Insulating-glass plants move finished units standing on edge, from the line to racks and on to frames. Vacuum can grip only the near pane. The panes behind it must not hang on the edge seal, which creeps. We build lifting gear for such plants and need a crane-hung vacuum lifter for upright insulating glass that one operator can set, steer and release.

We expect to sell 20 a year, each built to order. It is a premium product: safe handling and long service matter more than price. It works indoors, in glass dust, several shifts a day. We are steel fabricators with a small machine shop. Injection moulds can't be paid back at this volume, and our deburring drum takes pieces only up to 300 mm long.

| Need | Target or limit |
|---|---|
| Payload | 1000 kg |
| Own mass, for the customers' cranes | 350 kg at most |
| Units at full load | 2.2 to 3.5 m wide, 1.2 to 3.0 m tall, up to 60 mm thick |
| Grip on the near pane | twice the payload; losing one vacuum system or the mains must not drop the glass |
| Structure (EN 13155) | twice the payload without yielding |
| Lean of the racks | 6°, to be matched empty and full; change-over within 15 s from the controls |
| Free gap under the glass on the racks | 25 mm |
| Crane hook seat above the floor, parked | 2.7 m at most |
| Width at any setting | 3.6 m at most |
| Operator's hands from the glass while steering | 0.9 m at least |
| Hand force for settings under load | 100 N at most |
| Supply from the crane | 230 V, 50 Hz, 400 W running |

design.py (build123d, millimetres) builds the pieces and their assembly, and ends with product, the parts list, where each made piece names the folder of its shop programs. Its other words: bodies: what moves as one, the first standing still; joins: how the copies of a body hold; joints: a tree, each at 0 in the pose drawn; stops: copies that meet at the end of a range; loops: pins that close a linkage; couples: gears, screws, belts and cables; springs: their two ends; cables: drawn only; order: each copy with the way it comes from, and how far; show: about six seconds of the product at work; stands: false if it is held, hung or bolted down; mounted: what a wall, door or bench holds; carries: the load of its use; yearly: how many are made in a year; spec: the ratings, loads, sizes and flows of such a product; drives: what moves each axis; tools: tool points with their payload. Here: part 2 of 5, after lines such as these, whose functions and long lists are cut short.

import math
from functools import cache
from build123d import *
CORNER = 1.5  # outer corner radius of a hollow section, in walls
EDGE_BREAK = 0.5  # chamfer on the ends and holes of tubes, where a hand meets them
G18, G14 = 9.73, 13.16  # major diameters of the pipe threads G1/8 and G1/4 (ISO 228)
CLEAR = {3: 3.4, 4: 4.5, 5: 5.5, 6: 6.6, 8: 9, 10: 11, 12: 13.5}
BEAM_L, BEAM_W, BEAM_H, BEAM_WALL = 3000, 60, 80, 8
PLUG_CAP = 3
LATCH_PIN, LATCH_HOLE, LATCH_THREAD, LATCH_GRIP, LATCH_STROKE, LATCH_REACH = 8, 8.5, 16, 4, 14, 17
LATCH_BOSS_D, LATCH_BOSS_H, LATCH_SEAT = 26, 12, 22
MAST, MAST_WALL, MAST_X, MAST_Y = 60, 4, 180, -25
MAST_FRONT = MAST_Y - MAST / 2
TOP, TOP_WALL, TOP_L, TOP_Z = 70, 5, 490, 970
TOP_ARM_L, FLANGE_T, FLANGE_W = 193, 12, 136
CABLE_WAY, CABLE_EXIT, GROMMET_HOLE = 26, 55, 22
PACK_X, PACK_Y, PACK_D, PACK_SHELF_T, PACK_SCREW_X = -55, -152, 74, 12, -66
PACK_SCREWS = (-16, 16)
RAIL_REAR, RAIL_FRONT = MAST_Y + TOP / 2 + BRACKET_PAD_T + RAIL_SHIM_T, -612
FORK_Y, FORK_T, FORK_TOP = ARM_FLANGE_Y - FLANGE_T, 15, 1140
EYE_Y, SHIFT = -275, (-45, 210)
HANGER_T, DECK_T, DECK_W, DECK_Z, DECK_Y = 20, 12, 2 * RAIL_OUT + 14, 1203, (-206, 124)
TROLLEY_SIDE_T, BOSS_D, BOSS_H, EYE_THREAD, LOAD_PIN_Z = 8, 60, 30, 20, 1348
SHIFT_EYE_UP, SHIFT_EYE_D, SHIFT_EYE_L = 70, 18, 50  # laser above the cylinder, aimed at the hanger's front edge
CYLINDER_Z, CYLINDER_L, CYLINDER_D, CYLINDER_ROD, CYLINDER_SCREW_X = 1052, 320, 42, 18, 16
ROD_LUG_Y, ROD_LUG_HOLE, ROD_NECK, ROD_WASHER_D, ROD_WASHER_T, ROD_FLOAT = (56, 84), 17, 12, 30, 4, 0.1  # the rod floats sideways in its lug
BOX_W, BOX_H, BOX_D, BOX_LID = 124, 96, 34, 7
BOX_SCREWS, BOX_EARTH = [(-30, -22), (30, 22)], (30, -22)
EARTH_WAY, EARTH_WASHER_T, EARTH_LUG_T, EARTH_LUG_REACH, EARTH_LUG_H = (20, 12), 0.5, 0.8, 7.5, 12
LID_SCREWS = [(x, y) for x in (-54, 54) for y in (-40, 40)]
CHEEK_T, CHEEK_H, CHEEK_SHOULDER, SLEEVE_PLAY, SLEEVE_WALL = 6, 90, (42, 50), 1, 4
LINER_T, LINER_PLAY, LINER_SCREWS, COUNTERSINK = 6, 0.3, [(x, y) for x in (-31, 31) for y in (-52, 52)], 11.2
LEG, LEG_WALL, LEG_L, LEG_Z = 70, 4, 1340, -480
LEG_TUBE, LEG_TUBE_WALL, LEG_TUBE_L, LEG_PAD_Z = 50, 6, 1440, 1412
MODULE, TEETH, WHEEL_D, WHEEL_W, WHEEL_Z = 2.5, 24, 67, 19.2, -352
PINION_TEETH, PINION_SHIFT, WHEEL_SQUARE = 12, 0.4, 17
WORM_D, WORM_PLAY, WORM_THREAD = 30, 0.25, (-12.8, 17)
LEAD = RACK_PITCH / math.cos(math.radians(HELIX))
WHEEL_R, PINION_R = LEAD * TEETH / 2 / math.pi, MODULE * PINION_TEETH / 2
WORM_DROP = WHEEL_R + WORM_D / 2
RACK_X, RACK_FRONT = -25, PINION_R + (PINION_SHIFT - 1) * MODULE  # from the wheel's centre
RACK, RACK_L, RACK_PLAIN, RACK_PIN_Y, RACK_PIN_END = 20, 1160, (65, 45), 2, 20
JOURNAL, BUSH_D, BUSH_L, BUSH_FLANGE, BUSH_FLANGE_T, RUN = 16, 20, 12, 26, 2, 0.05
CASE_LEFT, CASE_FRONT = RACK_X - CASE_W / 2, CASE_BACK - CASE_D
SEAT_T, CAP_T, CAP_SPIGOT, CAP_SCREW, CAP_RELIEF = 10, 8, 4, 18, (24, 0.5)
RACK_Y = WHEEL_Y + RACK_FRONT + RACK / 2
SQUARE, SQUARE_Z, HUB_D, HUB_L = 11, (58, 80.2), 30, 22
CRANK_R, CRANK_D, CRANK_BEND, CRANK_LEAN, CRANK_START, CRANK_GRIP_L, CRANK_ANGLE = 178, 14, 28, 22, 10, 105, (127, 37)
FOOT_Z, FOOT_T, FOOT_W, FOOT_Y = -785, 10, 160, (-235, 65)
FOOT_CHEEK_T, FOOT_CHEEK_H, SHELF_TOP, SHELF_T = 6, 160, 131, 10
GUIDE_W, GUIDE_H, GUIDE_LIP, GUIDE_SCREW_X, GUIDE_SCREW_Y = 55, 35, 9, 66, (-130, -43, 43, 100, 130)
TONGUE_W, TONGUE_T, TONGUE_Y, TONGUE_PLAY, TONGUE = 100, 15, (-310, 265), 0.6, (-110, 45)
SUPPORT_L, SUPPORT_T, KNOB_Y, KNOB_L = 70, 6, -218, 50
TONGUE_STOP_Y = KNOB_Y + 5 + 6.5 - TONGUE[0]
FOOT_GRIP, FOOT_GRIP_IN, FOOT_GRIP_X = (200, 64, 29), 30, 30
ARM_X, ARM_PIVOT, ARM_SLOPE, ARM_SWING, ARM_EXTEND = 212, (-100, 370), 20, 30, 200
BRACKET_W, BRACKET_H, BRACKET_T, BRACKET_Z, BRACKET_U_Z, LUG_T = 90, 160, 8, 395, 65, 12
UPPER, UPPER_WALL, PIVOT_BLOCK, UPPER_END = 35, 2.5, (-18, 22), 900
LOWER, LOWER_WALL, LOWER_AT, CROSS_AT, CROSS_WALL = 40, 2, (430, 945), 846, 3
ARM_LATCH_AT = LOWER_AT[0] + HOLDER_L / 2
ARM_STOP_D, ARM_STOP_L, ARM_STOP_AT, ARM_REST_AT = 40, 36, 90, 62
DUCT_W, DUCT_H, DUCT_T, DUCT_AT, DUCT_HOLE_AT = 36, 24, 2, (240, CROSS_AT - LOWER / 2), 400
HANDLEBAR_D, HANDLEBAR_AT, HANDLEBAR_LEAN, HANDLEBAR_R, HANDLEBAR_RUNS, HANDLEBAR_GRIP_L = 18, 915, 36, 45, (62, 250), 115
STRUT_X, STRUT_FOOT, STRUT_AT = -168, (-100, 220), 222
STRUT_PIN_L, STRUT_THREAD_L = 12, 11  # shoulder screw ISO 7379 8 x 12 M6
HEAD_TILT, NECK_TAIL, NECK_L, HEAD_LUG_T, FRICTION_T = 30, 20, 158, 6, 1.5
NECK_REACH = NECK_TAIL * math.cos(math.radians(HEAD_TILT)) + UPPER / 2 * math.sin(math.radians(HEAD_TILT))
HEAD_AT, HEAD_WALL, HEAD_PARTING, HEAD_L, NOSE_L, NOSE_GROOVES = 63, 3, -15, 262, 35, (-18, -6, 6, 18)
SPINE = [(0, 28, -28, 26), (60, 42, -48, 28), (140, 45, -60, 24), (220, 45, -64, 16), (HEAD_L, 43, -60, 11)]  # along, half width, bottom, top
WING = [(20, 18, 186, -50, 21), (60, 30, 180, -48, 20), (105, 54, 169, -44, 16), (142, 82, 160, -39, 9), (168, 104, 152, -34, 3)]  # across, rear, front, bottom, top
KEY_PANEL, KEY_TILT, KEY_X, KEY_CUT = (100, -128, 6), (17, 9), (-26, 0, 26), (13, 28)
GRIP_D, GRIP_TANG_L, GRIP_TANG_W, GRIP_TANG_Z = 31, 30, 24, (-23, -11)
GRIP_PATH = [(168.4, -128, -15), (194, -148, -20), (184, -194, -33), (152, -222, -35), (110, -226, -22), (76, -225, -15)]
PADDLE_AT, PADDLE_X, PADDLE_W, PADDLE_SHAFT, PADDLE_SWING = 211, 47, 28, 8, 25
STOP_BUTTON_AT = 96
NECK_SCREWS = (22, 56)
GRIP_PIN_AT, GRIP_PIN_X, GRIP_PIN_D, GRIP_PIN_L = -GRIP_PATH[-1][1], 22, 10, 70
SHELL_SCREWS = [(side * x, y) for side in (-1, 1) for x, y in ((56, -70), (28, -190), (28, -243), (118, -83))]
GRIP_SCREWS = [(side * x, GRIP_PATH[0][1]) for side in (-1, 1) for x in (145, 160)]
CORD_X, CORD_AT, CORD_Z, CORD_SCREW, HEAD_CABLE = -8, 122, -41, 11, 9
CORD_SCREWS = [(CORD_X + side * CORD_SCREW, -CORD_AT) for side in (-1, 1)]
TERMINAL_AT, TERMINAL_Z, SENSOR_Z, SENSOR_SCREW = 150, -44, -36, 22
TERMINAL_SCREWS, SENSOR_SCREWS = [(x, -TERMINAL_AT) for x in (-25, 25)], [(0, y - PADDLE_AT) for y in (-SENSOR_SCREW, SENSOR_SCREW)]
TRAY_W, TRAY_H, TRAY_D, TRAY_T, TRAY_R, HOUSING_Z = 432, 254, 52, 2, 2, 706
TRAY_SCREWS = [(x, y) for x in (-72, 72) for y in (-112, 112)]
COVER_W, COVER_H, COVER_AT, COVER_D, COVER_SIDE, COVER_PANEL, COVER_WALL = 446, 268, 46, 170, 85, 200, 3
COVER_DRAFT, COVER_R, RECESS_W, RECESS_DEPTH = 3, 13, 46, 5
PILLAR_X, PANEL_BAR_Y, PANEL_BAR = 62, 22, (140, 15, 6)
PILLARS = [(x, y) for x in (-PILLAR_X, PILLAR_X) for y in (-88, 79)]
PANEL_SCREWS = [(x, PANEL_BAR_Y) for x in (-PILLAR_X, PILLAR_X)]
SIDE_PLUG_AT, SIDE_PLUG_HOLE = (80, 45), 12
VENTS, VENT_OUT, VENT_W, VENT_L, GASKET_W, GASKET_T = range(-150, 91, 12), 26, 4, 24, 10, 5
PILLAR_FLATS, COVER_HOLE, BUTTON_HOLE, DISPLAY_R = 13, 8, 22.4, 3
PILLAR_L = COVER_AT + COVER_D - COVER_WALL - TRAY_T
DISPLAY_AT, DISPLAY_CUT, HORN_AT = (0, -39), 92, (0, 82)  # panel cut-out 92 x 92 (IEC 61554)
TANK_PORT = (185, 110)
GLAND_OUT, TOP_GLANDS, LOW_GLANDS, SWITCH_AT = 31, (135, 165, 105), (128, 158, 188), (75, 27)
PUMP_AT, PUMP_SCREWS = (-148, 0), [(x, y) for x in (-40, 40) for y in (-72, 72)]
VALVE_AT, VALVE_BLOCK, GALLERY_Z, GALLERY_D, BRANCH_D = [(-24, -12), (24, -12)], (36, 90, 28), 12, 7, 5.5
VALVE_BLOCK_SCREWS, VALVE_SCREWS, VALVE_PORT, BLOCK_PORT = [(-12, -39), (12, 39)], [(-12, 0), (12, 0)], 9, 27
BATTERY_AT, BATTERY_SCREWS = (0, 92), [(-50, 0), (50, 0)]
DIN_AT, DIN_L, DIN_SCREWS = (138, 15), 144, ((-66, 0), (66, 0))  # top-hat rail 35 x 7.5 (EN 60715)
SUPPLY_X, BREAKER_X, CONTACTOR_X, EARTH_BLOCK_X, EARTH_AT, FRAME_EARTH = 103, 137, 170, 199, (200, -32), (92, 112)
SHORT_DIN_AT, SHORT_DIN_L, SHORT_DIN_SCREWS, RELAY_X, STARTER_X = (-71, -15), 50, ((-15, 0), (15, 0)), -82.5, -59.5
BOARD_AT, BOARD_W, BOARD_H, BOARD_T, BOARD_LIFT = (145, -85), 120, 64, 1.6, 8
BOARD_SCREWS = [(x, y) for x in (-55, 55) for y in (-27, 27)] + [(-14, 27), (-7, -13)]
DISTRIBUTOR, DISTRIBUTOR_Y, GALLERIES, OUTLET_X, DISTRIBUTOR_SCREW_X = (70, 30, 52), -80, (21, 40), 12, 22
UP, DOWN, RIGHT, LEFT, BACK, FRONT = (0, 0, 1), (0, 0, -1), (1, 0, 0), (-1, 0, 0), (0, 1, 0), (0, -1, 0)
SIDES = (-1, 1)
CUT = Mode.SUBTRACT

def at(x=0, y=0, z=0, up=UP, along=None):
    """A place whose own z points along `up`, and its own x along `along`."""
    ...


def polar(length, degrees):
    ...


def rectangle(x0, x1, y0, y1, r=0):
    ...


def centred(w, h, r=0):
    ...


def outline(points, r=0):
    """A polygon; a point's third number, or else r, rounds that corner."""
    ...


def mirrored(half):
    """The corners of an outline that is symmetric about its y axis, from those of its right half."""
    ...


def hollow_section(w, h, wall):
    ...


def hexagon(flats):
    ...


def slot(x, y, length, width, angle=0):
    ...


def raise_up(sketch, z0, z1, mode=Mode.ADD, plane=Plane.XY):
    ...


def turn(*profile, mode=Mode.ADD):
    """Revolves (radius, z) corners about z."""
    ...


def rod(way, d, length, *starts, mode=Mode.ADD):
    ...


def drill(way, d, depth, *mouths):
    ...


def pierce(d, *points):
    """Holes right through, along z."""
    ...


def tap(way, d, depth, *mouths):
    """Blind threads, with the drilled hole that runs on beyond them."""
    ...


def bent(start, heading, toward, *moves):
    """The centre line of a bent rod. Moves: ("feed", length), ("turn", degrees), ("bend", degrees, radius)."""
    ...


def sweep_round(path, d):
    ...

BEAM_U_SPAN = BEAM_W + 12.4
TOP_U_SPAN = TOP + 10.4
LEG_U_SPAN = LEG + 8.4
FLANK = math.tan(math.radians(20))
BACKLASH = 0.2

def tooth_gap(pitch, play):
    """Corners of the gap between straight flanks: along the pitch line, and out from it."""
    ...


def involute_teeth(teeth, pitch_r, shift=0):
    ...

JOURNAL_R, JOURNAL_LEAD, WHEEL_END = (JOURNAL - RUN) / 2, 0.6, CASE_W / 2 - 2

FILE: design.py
PINION_Z, PINION_COLLAR, WHEEL_BORE = (RACK_X - RACK / 2, RACK_X + RACK / 2), 25, WHEEL_SQUARE + 0.05
SQUARE_SPAN = (-WHEEL_W / 2, WHEEL_W / 2 - 0.2)
THROAT_R, THROAT_FLANK_R, THROAT_ROOT_R = (WORM_D / 2 + k * MODULE for k in (-1, 1.05, 1.3))  # about the worm's axis: the wheel's tips, the foot of its flanks, its roots
GAP_END = WHEEL_W / 2 + 1


def meshing_point(way, reach, z):
    """The point of the wheel that the worm's flank touches at z, `reach` from the worm's axis. The gap points along x, and the worm lies along y."""
    r, rise = math.hypot(reach, z), LEAD / math.tau
    along = way * (LEAD / 4 + BACKLASH / 2 - (r - WORM_D / 2) * FLANK) + rise * math.atan2(z, reach)
    slope = -way * FLANK * reach / r - rise * z / r ** 2
    touch = (WORM_D / 2 - reach) / slope  # where the flank's normal runs through the pitch point
    return Vector(WORM_DROP - reach, touch, z).rotate(Axis.Z, math.degrees((along - touch) / WHEEL_R))


def wheel_gap(z):
    """The section at z of a gap between the wheel's teeth: two flanks and a round root."""
    foot, top, root = math.sqrt(THROAT_FLANK_R ** 2 - z ** 2), WORM_D / 2 - 1.25 * MODULE, math.sqrt(THROAT_ROOT_R ** 2 - z ** 2)
    shares = [k / 6 for k in range(7)]
    left, right = ([meshing_point(way, foot + (top - foot) * share, z) for share in shares] for way in SIDES)
    bottom = polar(WORM_DROP - root, math.degrees(LEAD / math.tau * math.atan2(z, root) / WHEEL_R)) + Vector(0, 0, z)
    round_root = Edge.make_three_point_arc(left[0], bottom, right[0]).positions(shares)
    return Face(Wire([*[Edge.make_spline(points, parameters=shares) for points in (left[::-1], round_root, right)], Edge.make_line(right[-1], left[-1])]))


@cache
def make_jack_wheel():
    """Of bronze; it takes half the rack's force. Rim, flanks and roots are throated round the greased worm, so that two or three teeth bear along lines across the face"""
    # The gaps have the form that a hob of the worm's shape leaves, but are milled, with round roots
    with BuildPart() as gap:
        loft([wheel_gap(GAP_END * k / 4) for k in range(-4, 5)])
    with BuildPart() as wheel:
        Cylinder(WHEEL_D / 2, WHEEL_W)
        Torus(WORM_DROP, THROAT_R, mode=CUT)
        with PolarLocations(0, TEETH, start_angle=180 / TEETH):
            add(gap.part, mode=CUT)
        extrude(centred(WHEEL_BORE, WHEEL_BORE), amount=WHEEL_W, both=True, mode=CUT)
    return wheel.part


@cache
def make_jack_pinion():
    """Drives the rack, and carries the wheel on its square. The worm's side thrust holds it on the case's bush, which centres the wheel's throat; the end play lies at the cover"""
    r, lead, tail = JOURNAL_R, JOURNAL_LEAD, RACK_X - WHEEL_END
    with BuildPart() as pinion:
        turn((0, tail), (r - lead, tail), (r, tail + lead), (r, WHEEL_END - lead), (r - lead, WHEEL_END), (0, WHEEL_END))
        raise_up(involute_teeth(PINION_TEETH, PINION_R, PINION_SHIFT), *PINION_Z)
        rod(UP, PINION_COLLAR, SQUARE_SPAN[0] - PINION_Z[1], (0, 0, PINION_Z[1]))
        raise_up(centred(WHEEL_SQUARE, WHEEL_SQUARE), *SQUARE_SPAN)
    return pinion.part


WORM_SHOULDER = -CASE_FRONT - CAP_SPIGOT - 0.2
WORM_NECK, WORM_COLLAR, WORM_BEVEL, WORM_TAIL, WORM_TAP = 23, 35, 4, -24.5, 12
WORM_PHASE = -LEAD * (90 - CRANK_ANGLE[1]) / 360  # where the groove crosses the worm's x axis


@cache
def make_worm():
    """One start, right-handed, 4.8 degrees of lead; at a friction of 0.12, thread and collar hold three times what the load turns back, and 80 N on the crank raise it"""
    r, tip = JOURNAL_R, WORM_D / 2 + MODULE
    gap = Plane.XZ * outline([(WORM_D / 2 + out, along) for along, out in tooth_gap(LEAD, WORM_PLAY)]).face()
    groove = Solid.sweep(gap, Edge.make_helix(LEAD, LEAD, WORM_D / 2), is_frenet=True)
    with BuildPart() as worm:
        turn((0, WORM_TAIL), (r - JOURNAL_LEAD, WORM_TAIL), (r, WORM_TAIL + JOURNAL_LEAD), (r, WORM_THREAD[0]), (WORM_NECK / 2, WORM_THREAD[0]), (tip, WORM_THREAD[0] + WORM_BEVEL),
             (tip, WORM_THREAD[1] - WORM_BEVEL), (WORM_NECK / 2, WORM_THREAD[1]), (WORM_NECK / 2, WORM_COLLAR), (tip, WORM_COLLAR), (tip, WORM_SHOULDER), (r, WORM_SHOULDER), (r, SQUARE_Z[0]), (0, SQUARE_Z[0]))
        for k in range(-2, 3):
            add(Pos(0, 0, WORM_PHASE + k * LEAD) * groove, mode=CUT)
        raise_up(centred(SQUARE, SQUARE), *SQUARE_Z)
        tap(DOWN, 6, WORM_TAP, (0, 0, SQUARE_Z[1]))
    return worm.part


HUB_BORE = SQUARE + 0.1


@cache
def make_crank_hub():
    with BuildPart() as hub:
        turn((0, 0), (HUB_D / 2 - 1, 0), (HUB_D / 2, 1), (HUB_D / 2, HUB_L - 1), (HUB_D / 2 - 1, HUB_L), (0, HUB_L))
        extrude(centred(HUB_BORE, HUB_BORE), amount=HUB_L, mode=CUT)
        drill(LEFT, CRANK_D + 0.2, HUB_D / 2 - CRANK_START, (HUB_D / 2, 0, HUB_L / 2))
    return hub.part


CRANK_RUN = (CRANK_R - CRANK_START - 26 - CRANK_BEND) / math.cos(math.radians(CRANK_LEAN))
CRANK_BENDS = [("feed", 26), ("bend", CRANK_LEAN, CRANK_BEND), ("feed", CRANK_RUN), ("bend", 90 - CRANK_LEAN, CRANK_BEND), ("feed", CRANK_GRIP_L)]
CRANK_PATH = ((CRANK_START, 0, 0), RIGHT, UP)


@cache
def make_crank_arm():
    with BuildPart() as arm:
        sweep_round(bent(*CRANK_PATH, *CRANK_BENDS), CRANK_D)
    return arm.part


# ---------------------------------------------------------------- feet

FOOT_MIDDLE, FOOT_L = sum(FOOT_Y) / 2, FOOT_Y[1] - FOOT_Y[0]
GUIDE_X = FOOT_W / 2 - GUIDE_W / 2
GROOVE = ((TONGUE_W + TONGUE_PLAY) / 2 - GUIDE_X, GUIDE_LIP, GUIDE_LIP + TONGUE_T + TONGUE_PLAY)


@cache
def make_foot_plate():
    with BuildPart() as plate:
        extrude(rectangle(-FOOT_W / 2, FOOT_W / 2, *FOOT_Y, 3), amount=FOOT_T)
        pierce(CLEAR[8], *[(side * GUIDE_SCREW_X, FOOT_MIDDLE + y) for side in SIDES for y in GUIDE_SCREW_Y])
        pierce(10, (0, KNOB_Y))
        pierce(14, (0, 0))  # drains the tube
    return plate.part


@cache
def make_foot_cheek():
    with BuildPart() as cheek:
        extrude(outline([(60, 0), (60, 8), (20, 58, 4), (-12, 58, 8), (-12, FOOT_CHEEK_H, 4), (-72, FOOT_CHEEK_H, 8), (-112, 8), (-112, 0)]), amount=FOOT_CHEEK_T)
    return cheek.part


@cache
def make_foot_gusset():
    with BuildPart() as gusset:
        extrude(outline([(0, 0), (42, 0), (42, 8), (8, 56), (0, 56)]), amount=FOOT_CHEEK_T)
    return gusset.part


@cache
def make_rack_shelf():
    with BuildPart() as shelf:
        extrude(rectangle(-LEG_TUBE / 2, LEG_TUBE / 2, -20, -LEG_TUBE / 2 - RACK_Y), amount=SHELF_T)
        pierce(CLEAR[10], (0, 0))
    return shelf.part


@cache
def make_guide_bar():
    """Tapped alike from both ends, so that it fits either side."""
    with BuildPart() as bar:
        extrude(centred(GUIDE_W, FOOT_L), amount=GUIDE_H)
        raise_up(rectangle(-GUIDE_W / 2, GROOVE[0], -FOOT_L / 2, FOOT_L / 2), *GROOVE[1:], CUT)
        tap(DOWN, 8, 22, *[(GUIDE_SCREW_X - GUIDE_X, y, GUIDE_H) for y in sorted({side * y for side in SIDES for y in GUIDE_SCREW_Y})])
    return bar.part


FOOT_GRIP_PINS = [(side * FOOT_GRIP_X, TONGUE_Y[0] + FOOT_GRIP_IN / 2) for side in SIDES]


@cache
def make_tongue():
    """Of bright flat bar, h11 in width and thickness."""
    with BuildPart() as tongue:
        extrude(rectangle(-TONGUE_W / 2, TONGUE_W / 2, *TONGUE_Y), amount=TONGUE_T)
        pierce(8, (0, TONGUE_STOP_Y))
        pierce(6, *FOOT_GRIP_PINS)
    return tongue.part


@cache
def make_support_pad():
    with BuildPart() as pad:
        extrude(centred(TONGUE_W, SUPPORT_L, 5), amount=SUPPORT_T)
    return pad.part


@cache
def make_foot_grip():
    """About the middle of the tongue's end."""
    w, d, h = FOOT_GRIP
    with BuildPart() as grip:
        extrude(rectangle(-w / 2, w / 2, FOOT_GRIP_IN - d, FOOT_GRIP_IN, 16), amount=h / 2, both=True)
        fillet(grip.edges().filter_by(Plane.XY), 9)
        raise_up(rectangle(-TONGUE_W / 2 - 0.3, TONGUE_W / 2 + 0.3, 0, FOOT_GRIP_IN), -TONGUE_T / 2, TONGUE_T / 2 + 0.4, CUT)
        drill(UP, CLEAR[6], h - 2.5, *[(x, FOOT_GRIP_IN / 2, -h / 2) for x, y in FOOT_GRIP_PINS])
    return grip.part


# ---------------------------------------------------------------- guide arm

MAST_U_SPAN, ARM_STOP_TAP = MAST + 8.4, 16
MAST_U_HOLES = [(x * MAST_U_SPAN / 2, y * BRACKET_U_Z) for x in SIDES for y in SIDES]
ARM_STOP = polar(ARM_STOP_AT, 180 - ARM_SWING) + polar((UPPER + ARM_STOP_D) / 2, 90 - ARM_SWING)
ARM_REST = polar(ARM_REST_AT, 180 + ARM_SWING) + polar(UPPER / 2 + 8, ARM_SWING - 90)


@cache
def make_arm_bracket():
    with BuildPart() as bracket:
        extrude(centred(BRACKET_W, BRACKET_H, 6), amount=BRACKET_T)
        pierce(CLEAR[8], *MAST_U_HOLES)
    return bracket.part


@cache
def make_bracket_lug():
    """About the arm's pivot."""
    back = MAST_FRONT - BRACKET_T - ARM_PIVOT[0]
    with BuildPart() as lug:
        extrude(outline([(back, -48), (back, 70), (-50, 98, 16), (-86, 82, 14), (-26, 14, 25), (-26, -22, 20), (-60, -52, 10), (-42, -72, 10)]), amount=LUG_T)
        pierce(12, (0, 0))
        pierce(CLEAR[10], (ARM_STOP.X, ARM_STOP.Y))
        pierce(10, (ARM_REST.X, ARM_REST.Y))
    return lug.part


@cache
def make_arm_stop():
    with BuildPart() as stop:
        turn((0, 0), (ARM_STOP_D / 2, 0), (ARM_STOP_D / 2, ARM_STOP_L - 2), (ARM_STOP_D / 2 - 2, ARM_STOP_L), (0, ARM_STOP_L))
        tap(UP, 10, ARM_STOP_TAP, (0, 0, 0))
    return stop.part


@cache
def make_pivot_block():
    with BuildPart() as block:
        raise_up(centred(UPPER, UPPER), *PIVOT_BLOCK)
        drill(RIGHT, BUSH_D, UPPER, (-UPPER / 2, 0, 0))
    return block.part


ARM_SLOT = (ARM_LATCH_AT - PIVOT_BLOCK[1] + ARM_EXTEND / 2, ARM_EXTEND + LATCH_PIN, 9)


@cache
def make_upper_tube():
    """Slides greased, 270 deep in the lower tube at the least. Index holes in one wall for the latch, a slot in the other for the stop screw"""
    with BuildPart() as tube:
        extrude(hollow_section(UPPER, UPPER, UPPER_WALL), amount=UPPER_END - PIVOT_BLOCK[1])
        drill(BACK, LATCH_HOLE, UPPER_WALL, *[(0, -UPPER / 2, ARM_LATCH_AT - PIVOT_BLOCK[1] + z) for z in range(0, ARM_EXTEND + 1, 50)])
        raise_up(slot(0, *ARM_SLOT, 90), -UPPER / 2, UPPER_WALL - UPPER / 2, CUT, Plane.XZ)
    return tube.part


STRUT_BOSS_D, STRUT_BOSS_L, STRUT_TAP = 16, ARM_X - UPPER / 2 + STRUT_X - STRUT_PIN_L / 2, STRUT_THREAD_L + 3  # the thread runs on past the screw's tip, so that its shoulder seats


@cache
def make_strut_boss():
    with BuildPart() as boss:
        rod(UP, STRUT_BOSS_D, STRUT_BOSS_L, (0, 0, 0))
        tap(DOWN, 6, STRUT_TAP, (0, 0, STRUT_BOSS_L))
    return boss.part


@cache
def make_lower_tube():
    with BuildPart() as tube:
        extrude(hollow_section(LOWER, LOWER, LOWER_WALL), amount=LOWER_AT[1] - LOWER_AT[0])
        drill(BACK, 10, LOWER_WALL, (0, -LOWER / 2, ARM_LATCH_AT - LOWER_AT[0]))
        drill(RIGHT, HANDLEBAR_D + 0.2, LOWER, (-LOWER / 2, 0, HANDLEBAR_AT - LOWER_AT[0]))
    return tube.part


CROSS_L = 2 * ARM_X - LOWER


@cache
def make_cross_tube():
    with BuildPart() as tube:
        extrude(hollow_section(LOWER, LOWER, CROSS_WALL), amount=CROSS_L / 2, both=True)
        chamfer(tube.edges().filter_by(Plane.XY), EDGE_BREAK)
        drill(BACK, 6, CROSS_WALL, (0, -LOWER / 2, 60))  # vent for welding and plating
    return tube.part


@cache
def make_cable_duct():
    w, t = DUCT_W / 2, DUCT_T
    with BuildPart() as duct:
        extrude(outline(mirrored([(w, 0), (w, DUCT_H), (w - t, DUCT_H), (w - t, t)])), amount=DUCT_AT[1] - DUCT_AT[0])
        drill(BACK, GROMMET_HOLE, t, (0, 0, DUCT_HOLE_AT - DUCT_AT[0]))
    return duct.part


HANDLEBAR_BENDS = [("feed", HANDLEBAR_RUNS[0]), ("bend", HANDLEBAR_LEAN, HANDLEBAR_R), ("feed", HANDLEBAR_RUNS[1])]
HANDLEBAR_PATH = ((-LOWER / 2, 0, 0), RIGHT, FRONT)


@cache
def make_handlebar():
    with BuildPart() as bar:
        sweep_round(bent(*HANDLEBAR_PATH, *HANDLEBAR_BENDS), HANDLEBAR_D)
    return bar.part


@cache
def make_head_lug():
    with BuildPart() as lug:
        extrude(outline([(NECK_REACH, -16), (NECK_REACH, 16), (-16, 16, 14), (-16, -16, 14)]), amount=HEAD_LUG_T)
        pierce(8.4, (0, 0))
    return lug.part


NECK_HOLE_AT = 40


@cache
def make_neck():
    """About the head's hinge."""
    with BuildPart() as neck:
        raise_up(hollow_section(UPPER, UPPER, UPPER_WALL), -NECK_TAIL, NECK_L - NECK_TAIL)
        drill(RIGHT, 8.4, UPPER, (-UPPER / 2, 0, 0))
        drill(FRONT, GROMMET_HOLE, UPPER_WALL, (0, UPPER / 2, NECK_HOLE_AT))
        drill(BACK, CLEAR[5], UPPER_WALL, *[(0, -UPPER / 2, HEAD_AT + y) for y in NECK_SCREWS])
    return neck.part


@cache
def make_neck_nut_plate():
    """Lies in the neck"""
    with BuildPart() as plate:
        extrude(rectangle(-12, 12, -NECK_SCREWS[1] - 10, 10 - NECK_SCREWS[0], 2), amount=6)
        pierce(5, *[(0, -y) for y in NECK_SCREWS])
    return plate.part


# ---------------------------------------------------------------- control head

def key_panel(side):
    """The sloping face of a wing that carries three keys."""
    return Pos(side * KEY_PANEL[0], *KEY_PANEL[1:]) * Rot(KEY_TILT[0], side * KEY_TILT[1], 0)


@cache
def head_body(inset):
    """Spine and wings as one solid; with an inset, the room inside."""
    spine = [Plane.XZ.offset(y + inset * ((k == 0) - (k == len(SPINE) - 1))) * rectangle(inset - w, w - inset, low + inset, top - inset, 12 - inset)
             for k, (y, w, low, top) in enumerate(SPINE)]
    with BuildPart() as wing:
        loft([Plane.YZ.offset(x - inset * (k == len(WING) - 1)) * rectangle(inset - front, -rear - 1.3 * inset, low + inset, top - inset, 14 - inset)
              for k, (x, rear, front, low, top) in enumerate(WING)])
        raise_up(rectangle(-48 - inset, 90, -70, 34 + inset, 12 + inset), -inset, 40, CUT, Plane(key_panel(1)))
    with BuildPart() as body:
        loft(spine)
        add([wing.part, wing.part.mirror(Plane.YZ)])
    return body.part


BUTTON_SEAT, SHELL_SCREW_SEAT, GRIP_SCREW_SEAT, NECK_SCREW_SEAT = 23, HEAD_PARTING - 6, GRIP_TANG_Z[0] - 4, -UPPER / 2 - 7
NOSE_PLUG = (50, 36, -22)  # width, height and middle of the nose's neck


def grip_tang(side, grown=0):
    """The flat end by which a grip is screwed into its wing, seen from above."""
    x, y, _ = GRIP_PATH[0]
    return rectangle(*sorted((side * (x - GRIP_TANG_L - grown), side * (x + grown))), y - GRIP_TANG_W / 2 - grown, y + GRIP_TANG_W / 2 + grown)


def grip_pin_hole(side):
    """A dowel that the shells hold carries each grip's front end, clear of the paddles and their shaft"""
    drill((side, 0, 0), GRIP_PIN_D + 0.2, GRIP_PIN_L + 0.6, (side * (GRIP_PIN_X - 0.3), -GRIP_PIN_AT, HEAD_PARTING))


@cache
def head_fittings():
    """Bosses, ribs and seats inside the head"""
    with BuildPart() as fittings:
        rod(UP, 11, 110, *[(x, y, -70) for x, y in SHELL_SCREWS])
        for y in NECK_SCREWS:
            raise_up(rectangle(-50, 50, -y - 8, -y + 8), -70, -UPPER / 2)
        for side in SIDES:
            raise_up(grip_tang(side, 3), -70, HEAD_PARTING - 1)
            raise_up(Pos(side * (GRIP_PIN_X + 13), 8 - GRIP_PIN_AT) * centred(32, 52), HEAD_PARTING - 9, HEAD_PARTING + 9)
        raise_up(Pos(CORD_X, -CORD_AT) * centred(2 * CORD_SCREW + 10, 10, 2), -70, CORD_Z)
        rod(UP, 36, 20, (0, -STOP_BUTTON_AT, BUTTON_SEAT - 4))
        raise_up(rectangle(-30, 30, -TERMINAL_AT - 6, -TERMINAL_AT + 6, 2), -70, TERMINAL_Z)
        raise_up(rectangle(-7, 7, -PADDLE_AT - 27, -PADDLE_AT + 27, 2), -70, SENSOR_Z)
    return fittings.part


@cache
def whole_head():
    with BuildPart() as room:
        add(head_body(HEAD_WALL))
        add(head_fittings(), mode=CUT)
    with BuildPart() as head:
        add(head_body(0))
        add(room.part, mode=CUT)
        raise_up(rectangle(-UPPER / 2 - 0.3, UPPER / 2 + 0.3, -UPPER / 2, UPPER / 2 + 0.3, 3), -1, HEAD_WALL + 1, CUT, Plane.XZ)
        raise_up(Pos(0, NOSE_PLUG[2]) * centred(*NOSE_PLUG[:2], 6), HEAD_L - HEAD_WALL - 1, HEAD_L + 1, CUT, Plane.XZ)
        drill(RIGHT, PADDLE_SHAFT + 0.5, 120, (-60, -PADDLE_AT, HEAD_PARTING))
        for side in SIDES:
            raise_up(grip_tang(side, 0.3), GRIP_TANG_Z[0], GRIP_TANG_Z[1] + 0.4, CUT)
            grip_pin_hole(side)
    return head.part


@cache
def make_upper_shell():
    with BuildPart() as shell:
        add(whole_head())
        split(bisect_by=Plane.XY.offset(HEAD_PARTING), keep=Keep.TOP)
        drill(UP, 34, 12, (0, -STOP_BUTTON_AT, BUTTON_SEAT))
        drill(UP, BUTTON_HOLE, 30, (0, -STOP_BUTTON_AT, 0))
        drill(UP, 2.8, 14, *[(x, y, HEAD_PARTING) for x, y in SHELL_SCREWS])
        for side in SIDES:
            for x in KEY_X:
                raise_up(Pos(x, 0) * centred(*KEY_CUT), -HEAD_WALL - 1, 1, CUT, Plane(key_panel(side)))
        raise_up(centred(54, 46, 6), -1, 9, CUT, Plane(Pos(0, -180, 20.2) * Rot(5.7, 0, 0)))
    return shell.part


@cache
def make_lower_shell():
    with BuildPart() as shell:
        add(whole_head())
        split(bisect_by=Plane.XY.offset(HEAD_PARTING), keep=Keep.BOTTOM)
        for screws, seat in ((SHELL_SCREWS, SHELL_SCREW_SEAT), (GRIP_SCREWS, GRIP_SCREW_SEAT)):
            drill(DOWN, 3.9, 60, *[(x, y, HEAD_PARTING) for x, y in screws])
            drill(DOWN, 7.4, 60, *[(x, y, seat) for x, y in screws])
        drill(DOWN, CLEAR[5], 60, *[(0, -y, HEAD_PARTING) for y in NECK_SCREWS])
        drill(DOWN, 11, 60, *[(0, -y, NECK_SCREW_SEAT) for y in NECK_SCREWS])
        drill(DOWN, 2.3, 9, *[(x, y, TERMINAL_Z) for x, y in TERMINAL_SCREWS], *[(x, y, SENSOR_Z) for x, y in SENSOR_SCREWS], *[(x, y, CORD_Z) for x, y in CORD_SCREWS])
    return shell.part

@cache
def make_head_nose():
    """Its flange is caught behind the front wall of the two shells."""
    y, w, low, top = SPINE[-1]
    plug_w, plug_h, plug_z = NOSE_PLUG
    with BuildPart() as nose:
        loft([Plane.XZ.offset(out) * rectangle(less - w, w - less, low + 1.2 * less, top - 1.5 * less, 12) for out, less in ((0, 1), (14, 2.5), (27, 7), (NOSE_L, 15))])
        raise_up(Pos(0, plug_z) * centred(plug_w - 0.5, plug_h - 0.5, 6), -HEAD_WALL - 0.2, 0, plane=Plane.XZ)
        raise_up(Pos(0, plug_z) * centred(plug_w + 8, plug_h + 8, 8), -HEAD_WALL - 3.2, -HEAD_WALL - 0.2, plane=Plane.XZ)
        raise_up(Pos(0, plug_z) * centred(plug_w - 8, plug_h - 8, 4), -10, 26, CUT, Plane.XZ)
        drill(UP, 2, top - low, *[(x, -NOSE_L, low) for x in NOSE_GROOVES])
    return nose.part


@cache
def make_head_grip(side):
    points = [(side * x, y, z) for x, y, z in GRIP_PATH]
    inward = (-side, 0, 0)
    with BuildPart() as grip:
        sweep_round(Edge.make_spline(points, [(side, 0, 0), inward], scale=False), GRIP_D)
        raise_up(grip_tang(side), *GRIP_TANG_Z)
        grip_pin_hole(side)
        drill(UP, 2.8, GRIP_D, *[(x, y, HEAD_PARTING - GRIP_D / 2) for x, y in GRIP_SCREWS if x * side > 0])
    return grip.part


@cache
def make_paddle():
    """About its shaft; x points to the rear of the head. The grip's dowel passes through its slot."""
    with BuildSketch() as way_round:
        SlotArc(Edge.make_three_point_arc(*[polar(GRIP_PIN_AT - PADDLE_AT, 180 + k * PADDLE_SWING) for k in (-1, 0, 1)]), GRIP_PIN_D + 3)
    with BuildPart() as paddle:
        extrude(outline([(10, 20, 6), (-20, 30, 10), (-39, 12, 8), (-34, -18, 14), (-22, -28, 8), (-20, -50, 6), (6, -48, 6), (0, -24, 8), (9, -8, 10)]), amount=PADDLE_W / 2, both=True)
        fillet(paddle.edges().filter_by(Plane.XY), 4)
        extrude(way_round.sketch, amount=PADDLE_W / 2, both=True, mode=CUT)
        pierce(PADDLE_SHAFT + 0.3, (0, 0))
        drill(BACK, CLEAR[3], 45, (0, -15.5, 0))
    return paddle.part


@cache
def make_paddle_shaft():
    """Ties the two paddles to the sensor"""
    half = PADDLE_X + PADDLE_W - 2
    with BuildPart() as shaft:
        rod(UP, PADDLE_SHAFT, 2 * half, (0, 0, -half))
        drill(BACK, 3, PADDLE_SHAFT, *[(0, -PADDLE_SHAFT / 2, side * (PADDLE_X + PADDLE_W / 2)) for side in SIDES])
    return shaft.part


# ---------------------------------------------------------------- housing

def moved(points, to):
    return [(x + to[0], y + to[1]) for x, y in points]


TRAY_BEND = TRAY_R + TRAY_T
TRAY_RELIEF, TRAY_SEAM, TRAY_CORNER = 1.5, 0.2, 2.5
CLINCH_NUTS = [*moved(PUMP_SCREWS, PUMP_AT), *moved(BATTERY_SCREWS, BATTERY_AT), *moved(DIN_SCREWS, DIN_AT), *moved(SHORT_DIN_SCREWS, SHORT_DIN_AT), EARTH_AT,
                *[hole for block in VALVE_AT for hole in moved(VALVE_BLOCK_SCREWS, block)]]
TRAY_HOLES = {CLEAR[6]: TRAY_SCREWS + PILLARS, 4.2: moved(BOARD_SCREWS, BOARD_AT), 5.4: CLINCH_NUTS, 18: [(side * TANK_PORT[0], TANK_PORT[1]) for side in SIDES]}
GLAND_HOLE, SWITCH_CUT = 16.4, (19, 12.7)


def earth_way(x, y):
    """The opening through which an earth screw and its lug lie flat on the steel behind."""
    return slot(x, y - (EARTH_WAY[0] - EARTH_WAY[1]) / 2, *EARTH_WAY, 90)


def tray_flange(reach):
    """The section of a flange whose outer face lies at `reach`."""
    start = reach - TRAY_BEND
    return outline([(start - 1, 0), (reach, 0, TRAY_BEND), (reach, TRAY_D), (reach - TRAY_T, TRAY_D), (reach - TRAY_T, TRAY_T, TRAY_R), (start - 1, TRAY_T)])


@cache
def make_tray():
    """Its flanges meet edge to edge, and the corners are welded shut and ground to a chamfer; the beads are left off"""
    w, h = TRAY_W / 2 - TRAY_BEND, TRAY_H / 2 - TRAY_BEND
    with BuildPart() as tray:
        extrude(centred(2 * w, 2 * h), amount=TRAY_T)
        for side in SIDES:
            for reach, half, out, along in ((TRAY_W / 2, h, (side, 0, 0), (0, -side, 0)), (TRAY_H / 2, w, (0, side, 0), (side, 0, 0))):
                plane, closed = Plane(x_dir=out, z_dir=along, origin=(0, 0, 0)), half + TRAY_R - TRAY_SEAM
                raise_up(tray_flange(reach), TRAY_RELIEF - half, half - TRAY_RELIEF, plane=plane)
                raise_up(rectangle(reach - TRAY_T, reach, TRAY_BEND + TRAY_RELIEF, TRAY_D), -closed, closed, plane=plane)
        with BuildSketch(), GridLocations(TRAY_W, TRAY_H, 2, 2):
            RegularPolygon(TRAY_CORNER, 4)
        extrude(amount=TRAY_D, mode=CUT)
        for d, points in TRAY_HOLES.items():
            pierce(d, *points)
        raise_up(earth_way(*FRAME_EARTH), 0, TRAY_T, CUT)
        drill(FRONT, GLAND_HOLE, TRAY_T, *[(x, TRAY_H / 2, GLAND_OUT) for x in TOP_GLANDS])
        drill(BACK, GLAND_HOLE, TRAY_T, *[(x, -TRAY_H / 2, GLAND_OUT) for x in LOW_GLANDS])
        raise_up(Sketch([slot(x, VENT_OUT, VENT_L, VENT_W, 90).face() for x in VENTS]), TRAY_H / 2 - TRAY_T, TRAY_H / 2, CUT, Plane.XZ)
        raise_up(Pos(*SWITCH_AT) * centred(*SWITCH_CUT), TRAY_W / 2 - TRAY_T, TRAY_W / 2, CUT, Plane.YZ)
    return tray.part


@cache
def cover_body():
    """The outside of the cover, run on 20 below its rim."""
    lean = math.tan(math.radians(COVER_DRAFT))
    w, h = COVER_W / 2, COVER_H / 2
    with BuildPart() as body:
        raise_up(outline(mirrored([(w + 20 * lean, -20), (w - COVER_SIDE * lean, COVER_SIDE, 16), (COVER_PANEL / 2, COVER_D, 20)])), -h - 5, h + 5, plane=Plane.XZ)
        raise_up(outline(mirrored([(h + 20 * lean, -20), (h - (COVER_D + 5) * lean, COVER_D + 5)])), -w - 5, w + 5, Mode.INTERSECT, Plane.YZ)
        fillet([e for e in body.edges() if e.center().Z > 0 and abs(e.center().Y) > h / 2], COVER_R)
    return body.part


def horn_recess(grown):
    """Open towards the cover's top."""
    floor, (x, y) = COVER_D - RECESS_DEPTH - grown, HORN_AT
    return extrude(Plane.XY.offset(floor) * slot(x, y + 50, 100 + RECESS_W + grown, RECESS_W + grown, 90), amount=20, taper=-40)


@cache
def cover_room():
    return offset(cover_body(), -COVER_WALL) - horn_recess(COVER_WALL)


SIDE_PLUG = Pos(SIDE_PLUG_AT[1] * math.tan(math.radians(COVER_DRAFT)) - COVER_W / 2, *SIDE_PLUG_AT) * Rot(0, COVER_DRAFT - 90, 0)


@cache
def make_cover():
    body, room = cover_body() - horn_recess(0), cover_room()
    with BuildPart() as cover:
        add(body)
        add(room, mode=CUT)
        split(bisect_by=Plane.XY, keep=Keep.TOP)
        raise_up(Pos(*DISPLAY_AT) * centred(DISPLAY_CUT, DISPLAY_CUT, DISPLAY_R), 0, COVER_D, CUT)
        pierce(BUTTON_HOLE, HORN_AT)
        pierce(COVER_HOLE, *PILLARS, *PANEL_SCREWS)  # wide, so that the plastic can grow
        with Locations(SIDE_PLUG):
            Cylinder(SIDE_PLUG_HOLE / 2, 4 * COVER_WALL, mode=CUT)
    return cover.part


@cache
def make_panel_bar():
    """Stiffens the cover above the display's opening"""
    with BuildPart() as bar:
        extrude(centred(*PANEL_BAR[:2]), amount=PANEL_BAR[2])
        pierce(6, *[(x, 0) for x, y in PANEL_SCREWS])
    return bar.part


@cache
def make_cover_pillar():
    """Stands on the tray and carries the cover"""
    with BuildPart() as pillar:
        extrude(hexagon(PILLAR_FLATS), amount=PILLAR_L)
        tap(UP, 6, 12, (0, 0, 0))
        tap(DOWN, 6, 12, (0, 0, PILLAR_L))
    return pillar.part


@cache
def make_valve_block():
    """One gallery joins check valve, tank and solenoid valve, the other solenoid valve, transducer and filter"""
    w, length, h = VALVE_BLOCK
    with BuildPart() as block:
        extrude(centred(w, length), amount=h)
        for side in SIDES:
            tap((0, -side, 0), G18, 8.5, (0, side * length / 2, GALLERY_Z))
            drill((0, -side, 0), GALLERY_D, length / 2 - VALVE_PORT + 3, (0, side * length / 2, GALLERY_Z))
            tap(DOWN, G18, 8.5, (0, side * BLOCK_PORT, h))
            drill(DOWN, BRANCH_D, h - GALLERY_Z, (0, side * VALVE_PORT, h), (0, side * BLOCK_PORT, h))
        tap(DOWN, 4, 9, *[(x, y, h) for x, y in VALVE_SCREWS])
        pierce(CLEAR[4], *VALVE_BLOCK_SCREWS)
    return block.part


@cache
def make_distributor():
    """One gallery for each circuit, with two outlets to the front"""
    w, d, h = DISTRIBUTOR
    with BuildPart() as block:
        extrude(centred(w, d), amount=h)
        for z in GALLERIES:
            drill(RIGHT, GALLERY_D, w, (-w / 2, 4, z))
            for side in SIDES:
                tap((-side, 0, 0), G18, 8.5, (side * w / 2, 4, z))
                tap(BACK, G18, 8.5, (side * OUTLET_X, -d / 2, z))
                drill(BACK, BRANCH_D, d / 2 + 4, (side * OUTLET_X, -d / 2, z))
        tap(UP, 6, 10, *[(side * DISTRIBUTOR_SCREW_X, 0, 0) for side in SIDES])
    return block.part


@cache
def make_controller_board():
    """Runs pump, valves and power pack, and watches the vacuum, the trolley and the hook load"""
    with BuildPart() as board:
        extrude(centred(BOARD_W, BOARD_H), amount=BOARD_T)
        pierce(3.2, *BOARD_SCREWS)
    return board.part


# ---------------------------------------------------------------- standard parts

CAP_HEAD = {4: (7, 3), 5: (8.5, 4), 6: (10, 5), 8: (13, 6), 10: (16, 8)}  # ISO 4762: head, key
BUTTON_HEAD = {3: (5.7, 1.65, 2), 4: (7.6, 2.2, 2.5), 5: (9.5, 2.75, 3), 6: (10.5, 3.3, 4)}  # ISO 7380: head, height, key
FLATS = {6: 10, 8: 13, 10: 16, 12: 18, 16: 24, 22: 27}


def shank(d, length):
    lead = min(0.6, 0.12 * d)
    return [(0, -length), (d / 2 - lead, -length), (d / 2, lead - length), (d / 2, 0)]


@cache
def make_cap_screw(d, length):
    head, key = CAP_HEAD[d]
    with BuildPart() as screw:
        turn(*shank(d, length), (head / 2, 0), (head / 2, 0.9 * d), (0.45 * head, d), (0, d))
        raise_up(hexagon(key), 0.45 * d, d, CUT)
    return screw.part


@cache
def make_button_screw(d, length):
    head, height, key = BUTTON_HEAD[d]
    with BuildPart() as screw:
        turn(*shank(d, length), (head / 2, 0), (head / 2, 0.15 * height), (0.42 * head, 0.55 * height), (0.27 * head, height), (0, height))
        raise_up(hexagon(key), 0.4 * height, height, CUT)
    return screw.part


@cache
def make_liner_screw():
    """ISO 10642 M5 x 12"""
    with BuildPart() as screw:
        turn(*shank(5, LINER_T + CHEEK_T)[:-1], (2.5, 2.5 - COUNTERSINK / 2), (COUNTERSINK / 2, 0), (0, 0))
        raise_up(hexagon(3), -1.9, 0, CUT)
    return screw.part


@cache
def make_hex_bolt(d, length):
    with BuildPart() as bolt:
        turn(*shank(d, length), (0, 0))
        extrude(hexagon(FLATS[d]), amount=0.64 * d)
    return bolt.part


@cache
def make_tapping_screw(d, length):
    with BuildPart() as screw:
        turn((0, -length), (0.1 * d, -length), (d / 2, 0.8 * d - length), (d / 2, 0), (0.95 * d, 0), (0.95 * d, 0.48 * d), (0.63 * d, 0.83 * d), (0, 0.83 * d))
    return screw.part


@cache
def make_shoulder_screw(d, length, thread, reach):
    """ISO 7379"""
    with BuildPart() as screw:
        turn((0, -length - reach), (thread / 2 - 0.5, -length - reach), (thread / 2, 0.5 - length - reach), (thread / 2, -length), (d / 2 - 0.02, -length), (d / 2 - 0.02, 0),
             (0.7 * d + 0.9, 0), (0.7 * d + 0.9, 0.7 * d - 0.5), (0.7 * d + 0.4, 0.7 * d), (0, 0.7 * d))
        raise_up(hexagon(d / 2), 0.3 * d, 0.7 * d, CUT)
    return screw.part


@cache
def make_nut(d, height, collar=0):
    with BuildPart() as nut:
        extrude(hexagon(FLATS[d]), amount=height)
        if collar:
            turn((0, height), (0.47 * FLATS[d], height), (0.4 * FLATS[d], height + collar), (0, height + collar))
        pierce(d, (0, 0))
    return nut.part


@cache
def make_ring(bore, outside, height):
    """A washer, shim, circlip or standoff."""
    with BuildPart() as ring:
        turn((bore / 2, 0), (outside / 2, 0), (outside / 2, height), (bore / 2, height))
    return ring.part


@cache
def make_roller_core(bore, d, w):
    """A track roller's inner ring, with its two sealing washers."""
    race, rim = (bore + d) / 4, 0.39 * d
    with BuildPart() as ring:
        turn((bore / 2, 0), (rim, 0), (rim, 2), (race, 2), (race, w - 2), (rim, w - 2), (rim, w), (bore / 2, w))
    return ring.part


@cache
def make_roller_tyre(bore, d, w):
    race, rim = (bore + d) / 4 + RUN, 0.39 * d + RUN
    with BuildPart() as ring:
        turn((rim, 0.5), (d / 2, 0.5), (d / 2, w - 0.5), (rim, w - 0.5), (rim, w - 2 - RUN), (race, w - 2 - RUN), (race, 2 + RUN), (rim, 2 + RUN))
    return ring.part


@cache
def make_grease_nipple():
    """DIN 71412 A, M6"""
    with BuildPart() as nipple:
        turn(*shank(6, 5.5), (2.5, 0), (2.5, 6), (3.25, 7.5), (3.25, 8.5), (2, 10), (0, 10))
        extrude(hexagon(7), amount=3)
    return nipple.part


@cache
def make_earth_lug():
    """A ring lug with an upright barrel."""
    with BuildPart() as lug:
        rod(UP, 8, EARTH_LUG_T, (0, 0, 0))
        extrude(rectangle(-1.8, 1.8, -EARTH_LUG_REACH, 0), amount=EARTH_LUG_T)
        rod(UP, 4, EARTH_LUG_H, (0, -EARTH_LUG_REACH, 0))
        pierce(4.3, (0, 0))
    return lug.part


@cache
def make_side_plug():
    r = SIDE_PLUG_HOLE / 2
    with BuildPart() as plug:
        turn((0, -COVER_WALL - 2.5), (r - 0.5, -COVER_WALL - 2.5), (r + 1, -COVER_WALL - 0.5), (r, -COVER_WALL - 0.5), (r, 0), (r + 2.5, 0), (r + 2.5, 2, 1.5), (0, 2))
    return plug.part


@cache
def make_tray_gasket():
    """Foam tape round the tray's rim, which the cover squeezes by a quarter"""
    with BuildPart() as gasket:
        raise_up(centred(TRAY_W + 2 * GASKET_T, TRAY_H + 2 * GASKET_T, COVER_R - 2) - centred(TRAY_W, TRAY_H, TRAY_T), TRAY_D - GASKET_W, TRAY_D)
    return gasket.part


@cache
def make_pin(d, length):
    with BuildPart() as pin:
        turn((0, 0), (0.4 * d, 0), (d / 2, 0.1 * d), (d / 2, length - 0.1 * d), (0.4 * d, length), (0, length))
    return pin.part


@cache
def make_clinch_nut():
    with BuildPart() as nut:
        turn((2, -0.9), (2.7, -0.9), (2.7, 0), (3.95, 0), (3.95, 2), (2, 2))
    return nut.part


@cache
def make_grommet(wall):
    r = GROMMET_HOLE / 2
    with BuildPart() as grommet:
        turn((r - 2, -wall - 1.5), (r + 1, -wall - 1.5), (r + 2, -wall), (r, -wall), (r, 0), (r + 2, 0), (r + 2, 1.5), (r - 2, 1.5))
    return grommet.part


@cache
def make_cable_tie(tube, wall, bulge=0):
    """Round a square tube, and over what lies on one face of it."""
    def loop(out):
        w, r = tube / 2 + out, CORNER * wall + out
        hump = [(w + bulge, -12, r), (w + bulge, 12, r)] if bulge else []
        return outline([(-w, w), (-w, -w), (w, -w), *hump, (w, w)], r)
    with BuildPart() as tie:
        extrude(loop(1.3) - loop(0), amount=7.6)
    return tie.part


@cache
def make_cable_bush():
    r, length = CABLE_WAY / 2, 3 + FORK_T + FLANGE_T
    with BuildPart() as bush:
        turn((r - 1.5, -length - 2), (r - 0.5, -length - 2), (r + 0.7, -length), (r, -length), (r, 0), (r + 2, 0), (r + 2, 1), (r - 1.5, 1, 0.9))
    return bush.part


@cache
def make_cord_clamp():
    w, h = HEAD_CABLE / 2 + 0.1, HEAD_CABLE + 0.2
    with BuildPart() as clamp:
        raise_up(outline(mirrored([(w, h), (w, 0), (CORD_SCREW + 4, 0), (CORD_SCREW + 4, 3), (w + 2.5, 3), (w + 2.5, h + 2.5, 3)])), -4, 4, plane=Plane.XZ)
        pierce(3.2, *[(side * CORD_SCREW, 0) for side in SIDES])
    return clamp.part


@cache
def make_bush():
    """ISO 4379 flanged bush; the flange stands on z = 0."""
    with BuildPart() as bush:
        turn((JOURNAL / 2, BUSH_FLANGE_T - BUSH_L), (BUSH_D / 2, BUSH_FLANGE_T - BUSH_L), (BUSH_D / 2, 0), (BUSH_FLANGE / 2, 0), (BUSH_FLANGE / 2, BUSH_FLANGE_T), (JOURNAL / 2, BUSH_FLANGE_T))
    return bush.part


BEAM_U, LEG_U, MAST_U = (12, BEAM_U_SPAN, 112, CORNER * BEAM_WALL), (8, LEG_U_SPAN, 94, CORNER * LEG_WALL), (8, MAST_U_SPAN, 81, CORNER * MAST_WALL)
TOP_U = (10, TOP_U_SPAN, 112, CORNER * TOP_WALL)


@cache
def make_u_bolt(d, span, length, corner):
    """Square U-bolt; z = 0 is the inside of its bow."""
    r = corner + d / 2
    with BuildPart() as bolt:
        sweep_round(bent((-span / 2, 0, length), DOWN, RIGHT, ("feed", length - corner), ("bend", 90, r), ("feed", span - 2 * r), ("bend", 90, r), ("feed", length - corner)), d)
    return bolt.part


@cache
def make_tube_plug(w, h, wall):
    with BuildPart() as plug:
        extrude(centred(w, h, CORNER * wall), amount=PLUG_CAP)
        raise_up(centred(w - 2 * wall, h - 2 * wall, max(3, (CORNER - 1) * wall)) - centred(w - 2 * wall - 4, h - 2 * wall - 4, 2), -12, 0)
    return plug.part


# ---------------------------------------------------------------- bought units

@cache
def make_latch():
    with BuildPart() as body:
        rod(UP, LATCH_THREAD, 46, (0, 0, -LATCH_GRIP))
        raise_up(hexagon(19), LATCH_BOSS_H, LATCH_BOSS_H + 6)
        pierce(LATCH_PIN + 0.2, (0, 0))
        drill(UP, 11.2, 4 + LATCH_STROKE, (0, 0, 10))
    return body.part


@cache
def make_latch_pin():
    tip = -LATCH_REACH
    with BuildPart() as pin:
        turn((0, tip), (3, tip), (LATCH_PIN / 2, tip + 1), (LATCH_PIN / 2, 10), (5.5, 10), (5.5, 14), (LATCH_PIN / 2, 14), (LATCH_PIN / 2, 43), (7.5, 43), (7.5, 56), (6, 58), (0, 58))
        turn_out = at(0, 0, 51, RIGHT)
        add(turn_out * Solid.make_cone(4, 5.5, 44))
    return pin.part


LOAD_PIN, LOCK_PIN, SLING_D, SWIVEL_H = 20, 4, 32, 42
JAW_GAP, JAW_T, JAW_W = SLING_D + 3, 13, 36
LOAD_PIN_UP, LOAD_PIN_L, LOCK_PIN_X = LOAD_PIN_Z - DECK_Z - DECK_T - BOSS_H, JAW_GAP + 2 * JAW_T, (JAW_GAP + JAW_T) / 2


@cache
def make_swivel_base():
    with BuildPart() as base:
        turn(*shank(20, 27), (27, 0), (27, 30), (20, SWIVEL_H), (12.1, SWIVEL_H), (12.1, 28), (18.2, 28), (18.2, 15.8), (0, 15.8))
        extrude(hexagon(55), amount=14)
    return base.part


@cache
def make_swivel_eye():
    """A fork: the endless sling is laid in it, and the load pin is pushed through."""
    w, low, top = LOAD_PIN_L / 2, SWIVEL_H + 1, LOAD_PIN_UP + JAW_W / 2
    with BuildPart() as eye:
        raise_up(outline(mirrored([(w, low, 24), (w, top)])), -JAW_W / 2, JAW_W / 2, plane=Plane.XZ)
        raise_up(slot(0, top - 60, 120, JAW_W, 90), -w, w, Mode.INTERSECT, Plane.YZ)
        raise_up(rectangle(-JAW_GAP / 2, JAW_GAP / 2, low + JAW_T + 1, top + JAW_GAP, SLING_D / 2), -JAW_W, JAW_W, CUT, Plane.XZ)
        turn((0, 16), (18, 16), (18, 28), (12, 28), (12, low + 4), (0, low + 4))
        drill(RIGHT, LOAD_PIN + 0.2, LOAD_PIN_L, (-w, 0, LOAD_PIN_UP))
        drill(BACK, LOCK_PIN, JAW_W + 2, (LOCK_PIN_X, -JAW_W / 2 - 1, LOAD_PIN_UP))
    return eye.part


@cache
def make_load_pin():
    with BuildPart() as pin:
        add(make_pin(LOAD_PIN, LOAD_PIN_L))
        rod(UP, 34, 20, (0, 0, LOAD_PIN_L))  # the head sends the hook load by radio
        drill(RIGHT, LOCK_PIN + 0.2, LOAD_PIN, (-LOAD_PIN / 2, 0, LOAD_PIN_L / 2 + LOCK_PIN_X))
    return pin.part


@cache
def make_sling():
    """About the load pin; its upper end lies on the crane hook."""
    low, high, length = (LOAD_PIN + SLING_D) / 2 + 0.02, 46, 230
    lean = math.degrees(math.asin((high - low) / length))
    start, run = polar(low, -lean), length * math.cos(math.radians(lean))
    heading, inward = polar(1, 90 - lean), polar(1, 180 - lean)
    with BuildPart() as sling:
        sweep_round(bent((0, start.X, start.Y), (0, heading.X, heading.Y), (0, inward.X, inward.Y),
                         ("feed", run), ("bend", 180 + 2 * lean, high), ("feed", run), ("bend", 180 - 2 * lean, low)), SLING_D)
    return sling.part


CYLINDER_PORTS, CYLINDER_BORE, CYLINDER_ROOM, PISTON_L, OIL_WAY = (12, 225), 32, (22, 300), 18, 4
ROD_OUT = EYE_Y + ROD_LUG_Y[0] - ROD_FLOAT - ROD_WASHER_T - RAIL_FRONT
ROD_NECK_END = ROD_OUT + ROD_WASHER_T + ROD_LUG_Y[1] - ROD_LUG_Y[0] + 2 * ROD_FLOAT
ROD_END = ROD_NECK_END + 18


@cache
def make_cylinder():
    """One port opens through the cap; from the other a pipe leads to the gland. So both lie beyond the stroke"""
    (cap, boss), (low, high), pipe = CYLINDER_PORTS, CYLINDER_ROOM, CYLINDER_D / 2 + 4.5
    gland = (high + CYLINDER_L) / 2
    with BuildPart() as barrel:
        turn((0, 0), (24, 0), (24, low), (CYLINDER_D / 2, low), (CYLINDER_D / 2, high), (23, high), (23, CYLINDER_L), (CYLINDER_ROD / 2 + 0.05, CYLINDER_L),
             (CYLINDER_ROD / 2 + 0.05, high), (CYLINDER_BORE / 2, high), (CYLINDER_BORE / 2, low), (0, low))
        rod(BACK, 16, 14, *[(0, 17, z) for z in (cap, boss, gland)])
        rod(UP, 8, gland - boss, (0, pipe, boss))
        drill(FRONT, OIL_WAY, 31, (0, 31, cap))
        drill(UP, OIL_WAY, low, (0, 3, cap))
        drill(FRONT, OIL_WAY, 8, (0, 31, boss))
        drill(UP, OIL_WAY - 0.5, gland - boss, (0, pipe, boss))
        drill(FRONT, OIL_WAY, 17, (0, 28, gland))
        drill(DOWN, OIL_WAY - 0.5, gland - high, (0, 13.5, gland))
        drill(UP, 8, 16, *[(side * CYLINDER_SCREW_X, 0, 0) for side in SIDES])
    return barrel.part


@cache
def make_piston_rod():
    """The nut seats its washer on the neck's shoulder, so that the lug is free to shift and the rod takes no side load."""
    back, r = (sum(CYLINDER_ROOM) - PISTON_L - sum(SHIFT)) / 2, CYLINDER_BORE / 2 - 0.05
    with BuildPart() as piston:
        turn((0, back), (r, back), (r, back + PISTON_L), (CYLINDER_ROD / 2, back + PISTON_L), (CYLINDER_ROD / 2, ROD_OUT), (ROD_NECK / 2, ROD_OUT), (ROD_NECK / 2, ROD_NECK_END),
             (5, ROD_NECK_END), (5, ROD_END), (0, ROD_END))
    return piston.part


@cache
def make_power_pack():
    """Motor to the rear, tank to the front; it stands on the valve block between them."""
    r = PACK_D / 2
    with BuildPart() as pack:
        extrude(centred(PACK_D - 4, 56, 4), amount=PACK_D + 2)
        rod(BACK, PACK_D, 138, (0, 27, r + 1))
        rod(FRONT, PACK_D - 4, 70, (0, -27, r + 1))
        fillet(pack.edges().filter_by(GeomType.CIRCLE).sort_by(Axis.Y)[0], 12)
        drill(UP, 8, 16, *[(PACK_SCREW_X - PACK_X, y, 0) for y in PACK_SCREWS])
    return pack.part


BOX_GLANDS = [(BOX_W / 2, side * 14, 18) for side in SIDES]
SENSOR_GLAND = (-BOX_W / 2, 6, 18)


@cache
def make_junction_box():
    with BuildPart() as box:
        extrude(centred(BOX_W, BOX_H, 8), amount=BOX_D)
        raise_up(centred(BOX_W - 6, BOX_H - 6, 5), 3, BOX_D, CUT)
        rod(UP, 12, BOX_D, *[(x, y, 0) for x, y in LID_SCREWS])
        raise_up(rectangle(-48, -34, -14, 26), 3, 20)  # its terminals
        drill(DOWN, 4, 14, *[(x, y, BOX_D) for x, y in LID_SCREWS])
        pierce(CLEAR[4], *BOX_SCREWS)
        raise_up(earth_way(*BOX_EARTH), 0, 3, CUT)
        pierce(CABLE_WAY, (0, 0))
        drill(LEFT, 16, 3, *BOX_GLANDS)
        drill(RIGHT, 16, 3, SENSOR_GLAND)
    return box.part


@cache
def make_junction_lid():
    with BuildPart() as lid:
        extrude(centred(BOX_W, BOX_H, 8), amount=BOX_LID)
        fillet(lid.edges().group_by(Axis.Z)[-1], 3)
        pierce(CLEAR[4], *LID_SCREWS)
    return lid.part


@cache
def make_supply_inlet():
    with BuildPart() as inlet:
        turn((0, -8), (8, -8), (8, 0), (7, 0), (7, 12), (7.6, 13), (7.6, 14), (7, 15), (7, 20), (0, 20))
        extrude(hexagon(19), amount=8)
    return inlet.part


@cache
def make_supply_plug():
    """Its groove snaps over the inlet's sloped bead, and pulls off it before the spiral cable tears."""
    with BuildPart() as pull_plug:
        turn((0, 20.2), (7.1, 20.2), (7.1, 15.1), (7.7, 14.1), (7.7, 12.9), (7.1, 11.9), (7.1, 8), (11, 8), (11, 30), (7, 38), (0, 38))
    return pull_plug.part


@cache
def make_shift_sensor():
    with BuildPart() as sensor:
        turn(*shank(SHIFT_EYE_D, 18), (10, 0), (10, SHIFT_EYE_L - 8), (4, SHIFT_EYE_L - 8), (4, SHIFT_EYE_L), (0, SHIFT_EYE_L))
        extrude(hexagon(24), amount=5)
    return sensor.part


@cache
def make_gland():
    with BuildPart() as gland:
        turn((0, -8), (8, -8), (8, 0), (7.6, 3.5), (7.6, 5.5), (10.6, 5.5), (10.6, 19), (7.6, 25), (0, 25))
        extrude(hexagon(19), amount=3.5)
        pierce(10.4, (0, 0))
    return gland.part


@cache
def make_fitting():
    """Push-in, G1/8 to hose 8."""
    with BuildPart() as fitting:
        turn((0, -5.5), (G18 / 2, -5.5), (G18 / 2, 0), (6.5, 0), (6.5, 19), (0, 19))
        extrude(hexagon(13), amount=7)
        pierce(6, (0, 0))
        drill(DOWN, 8.2, 14, (0, 0, 19))
    return fitting.part
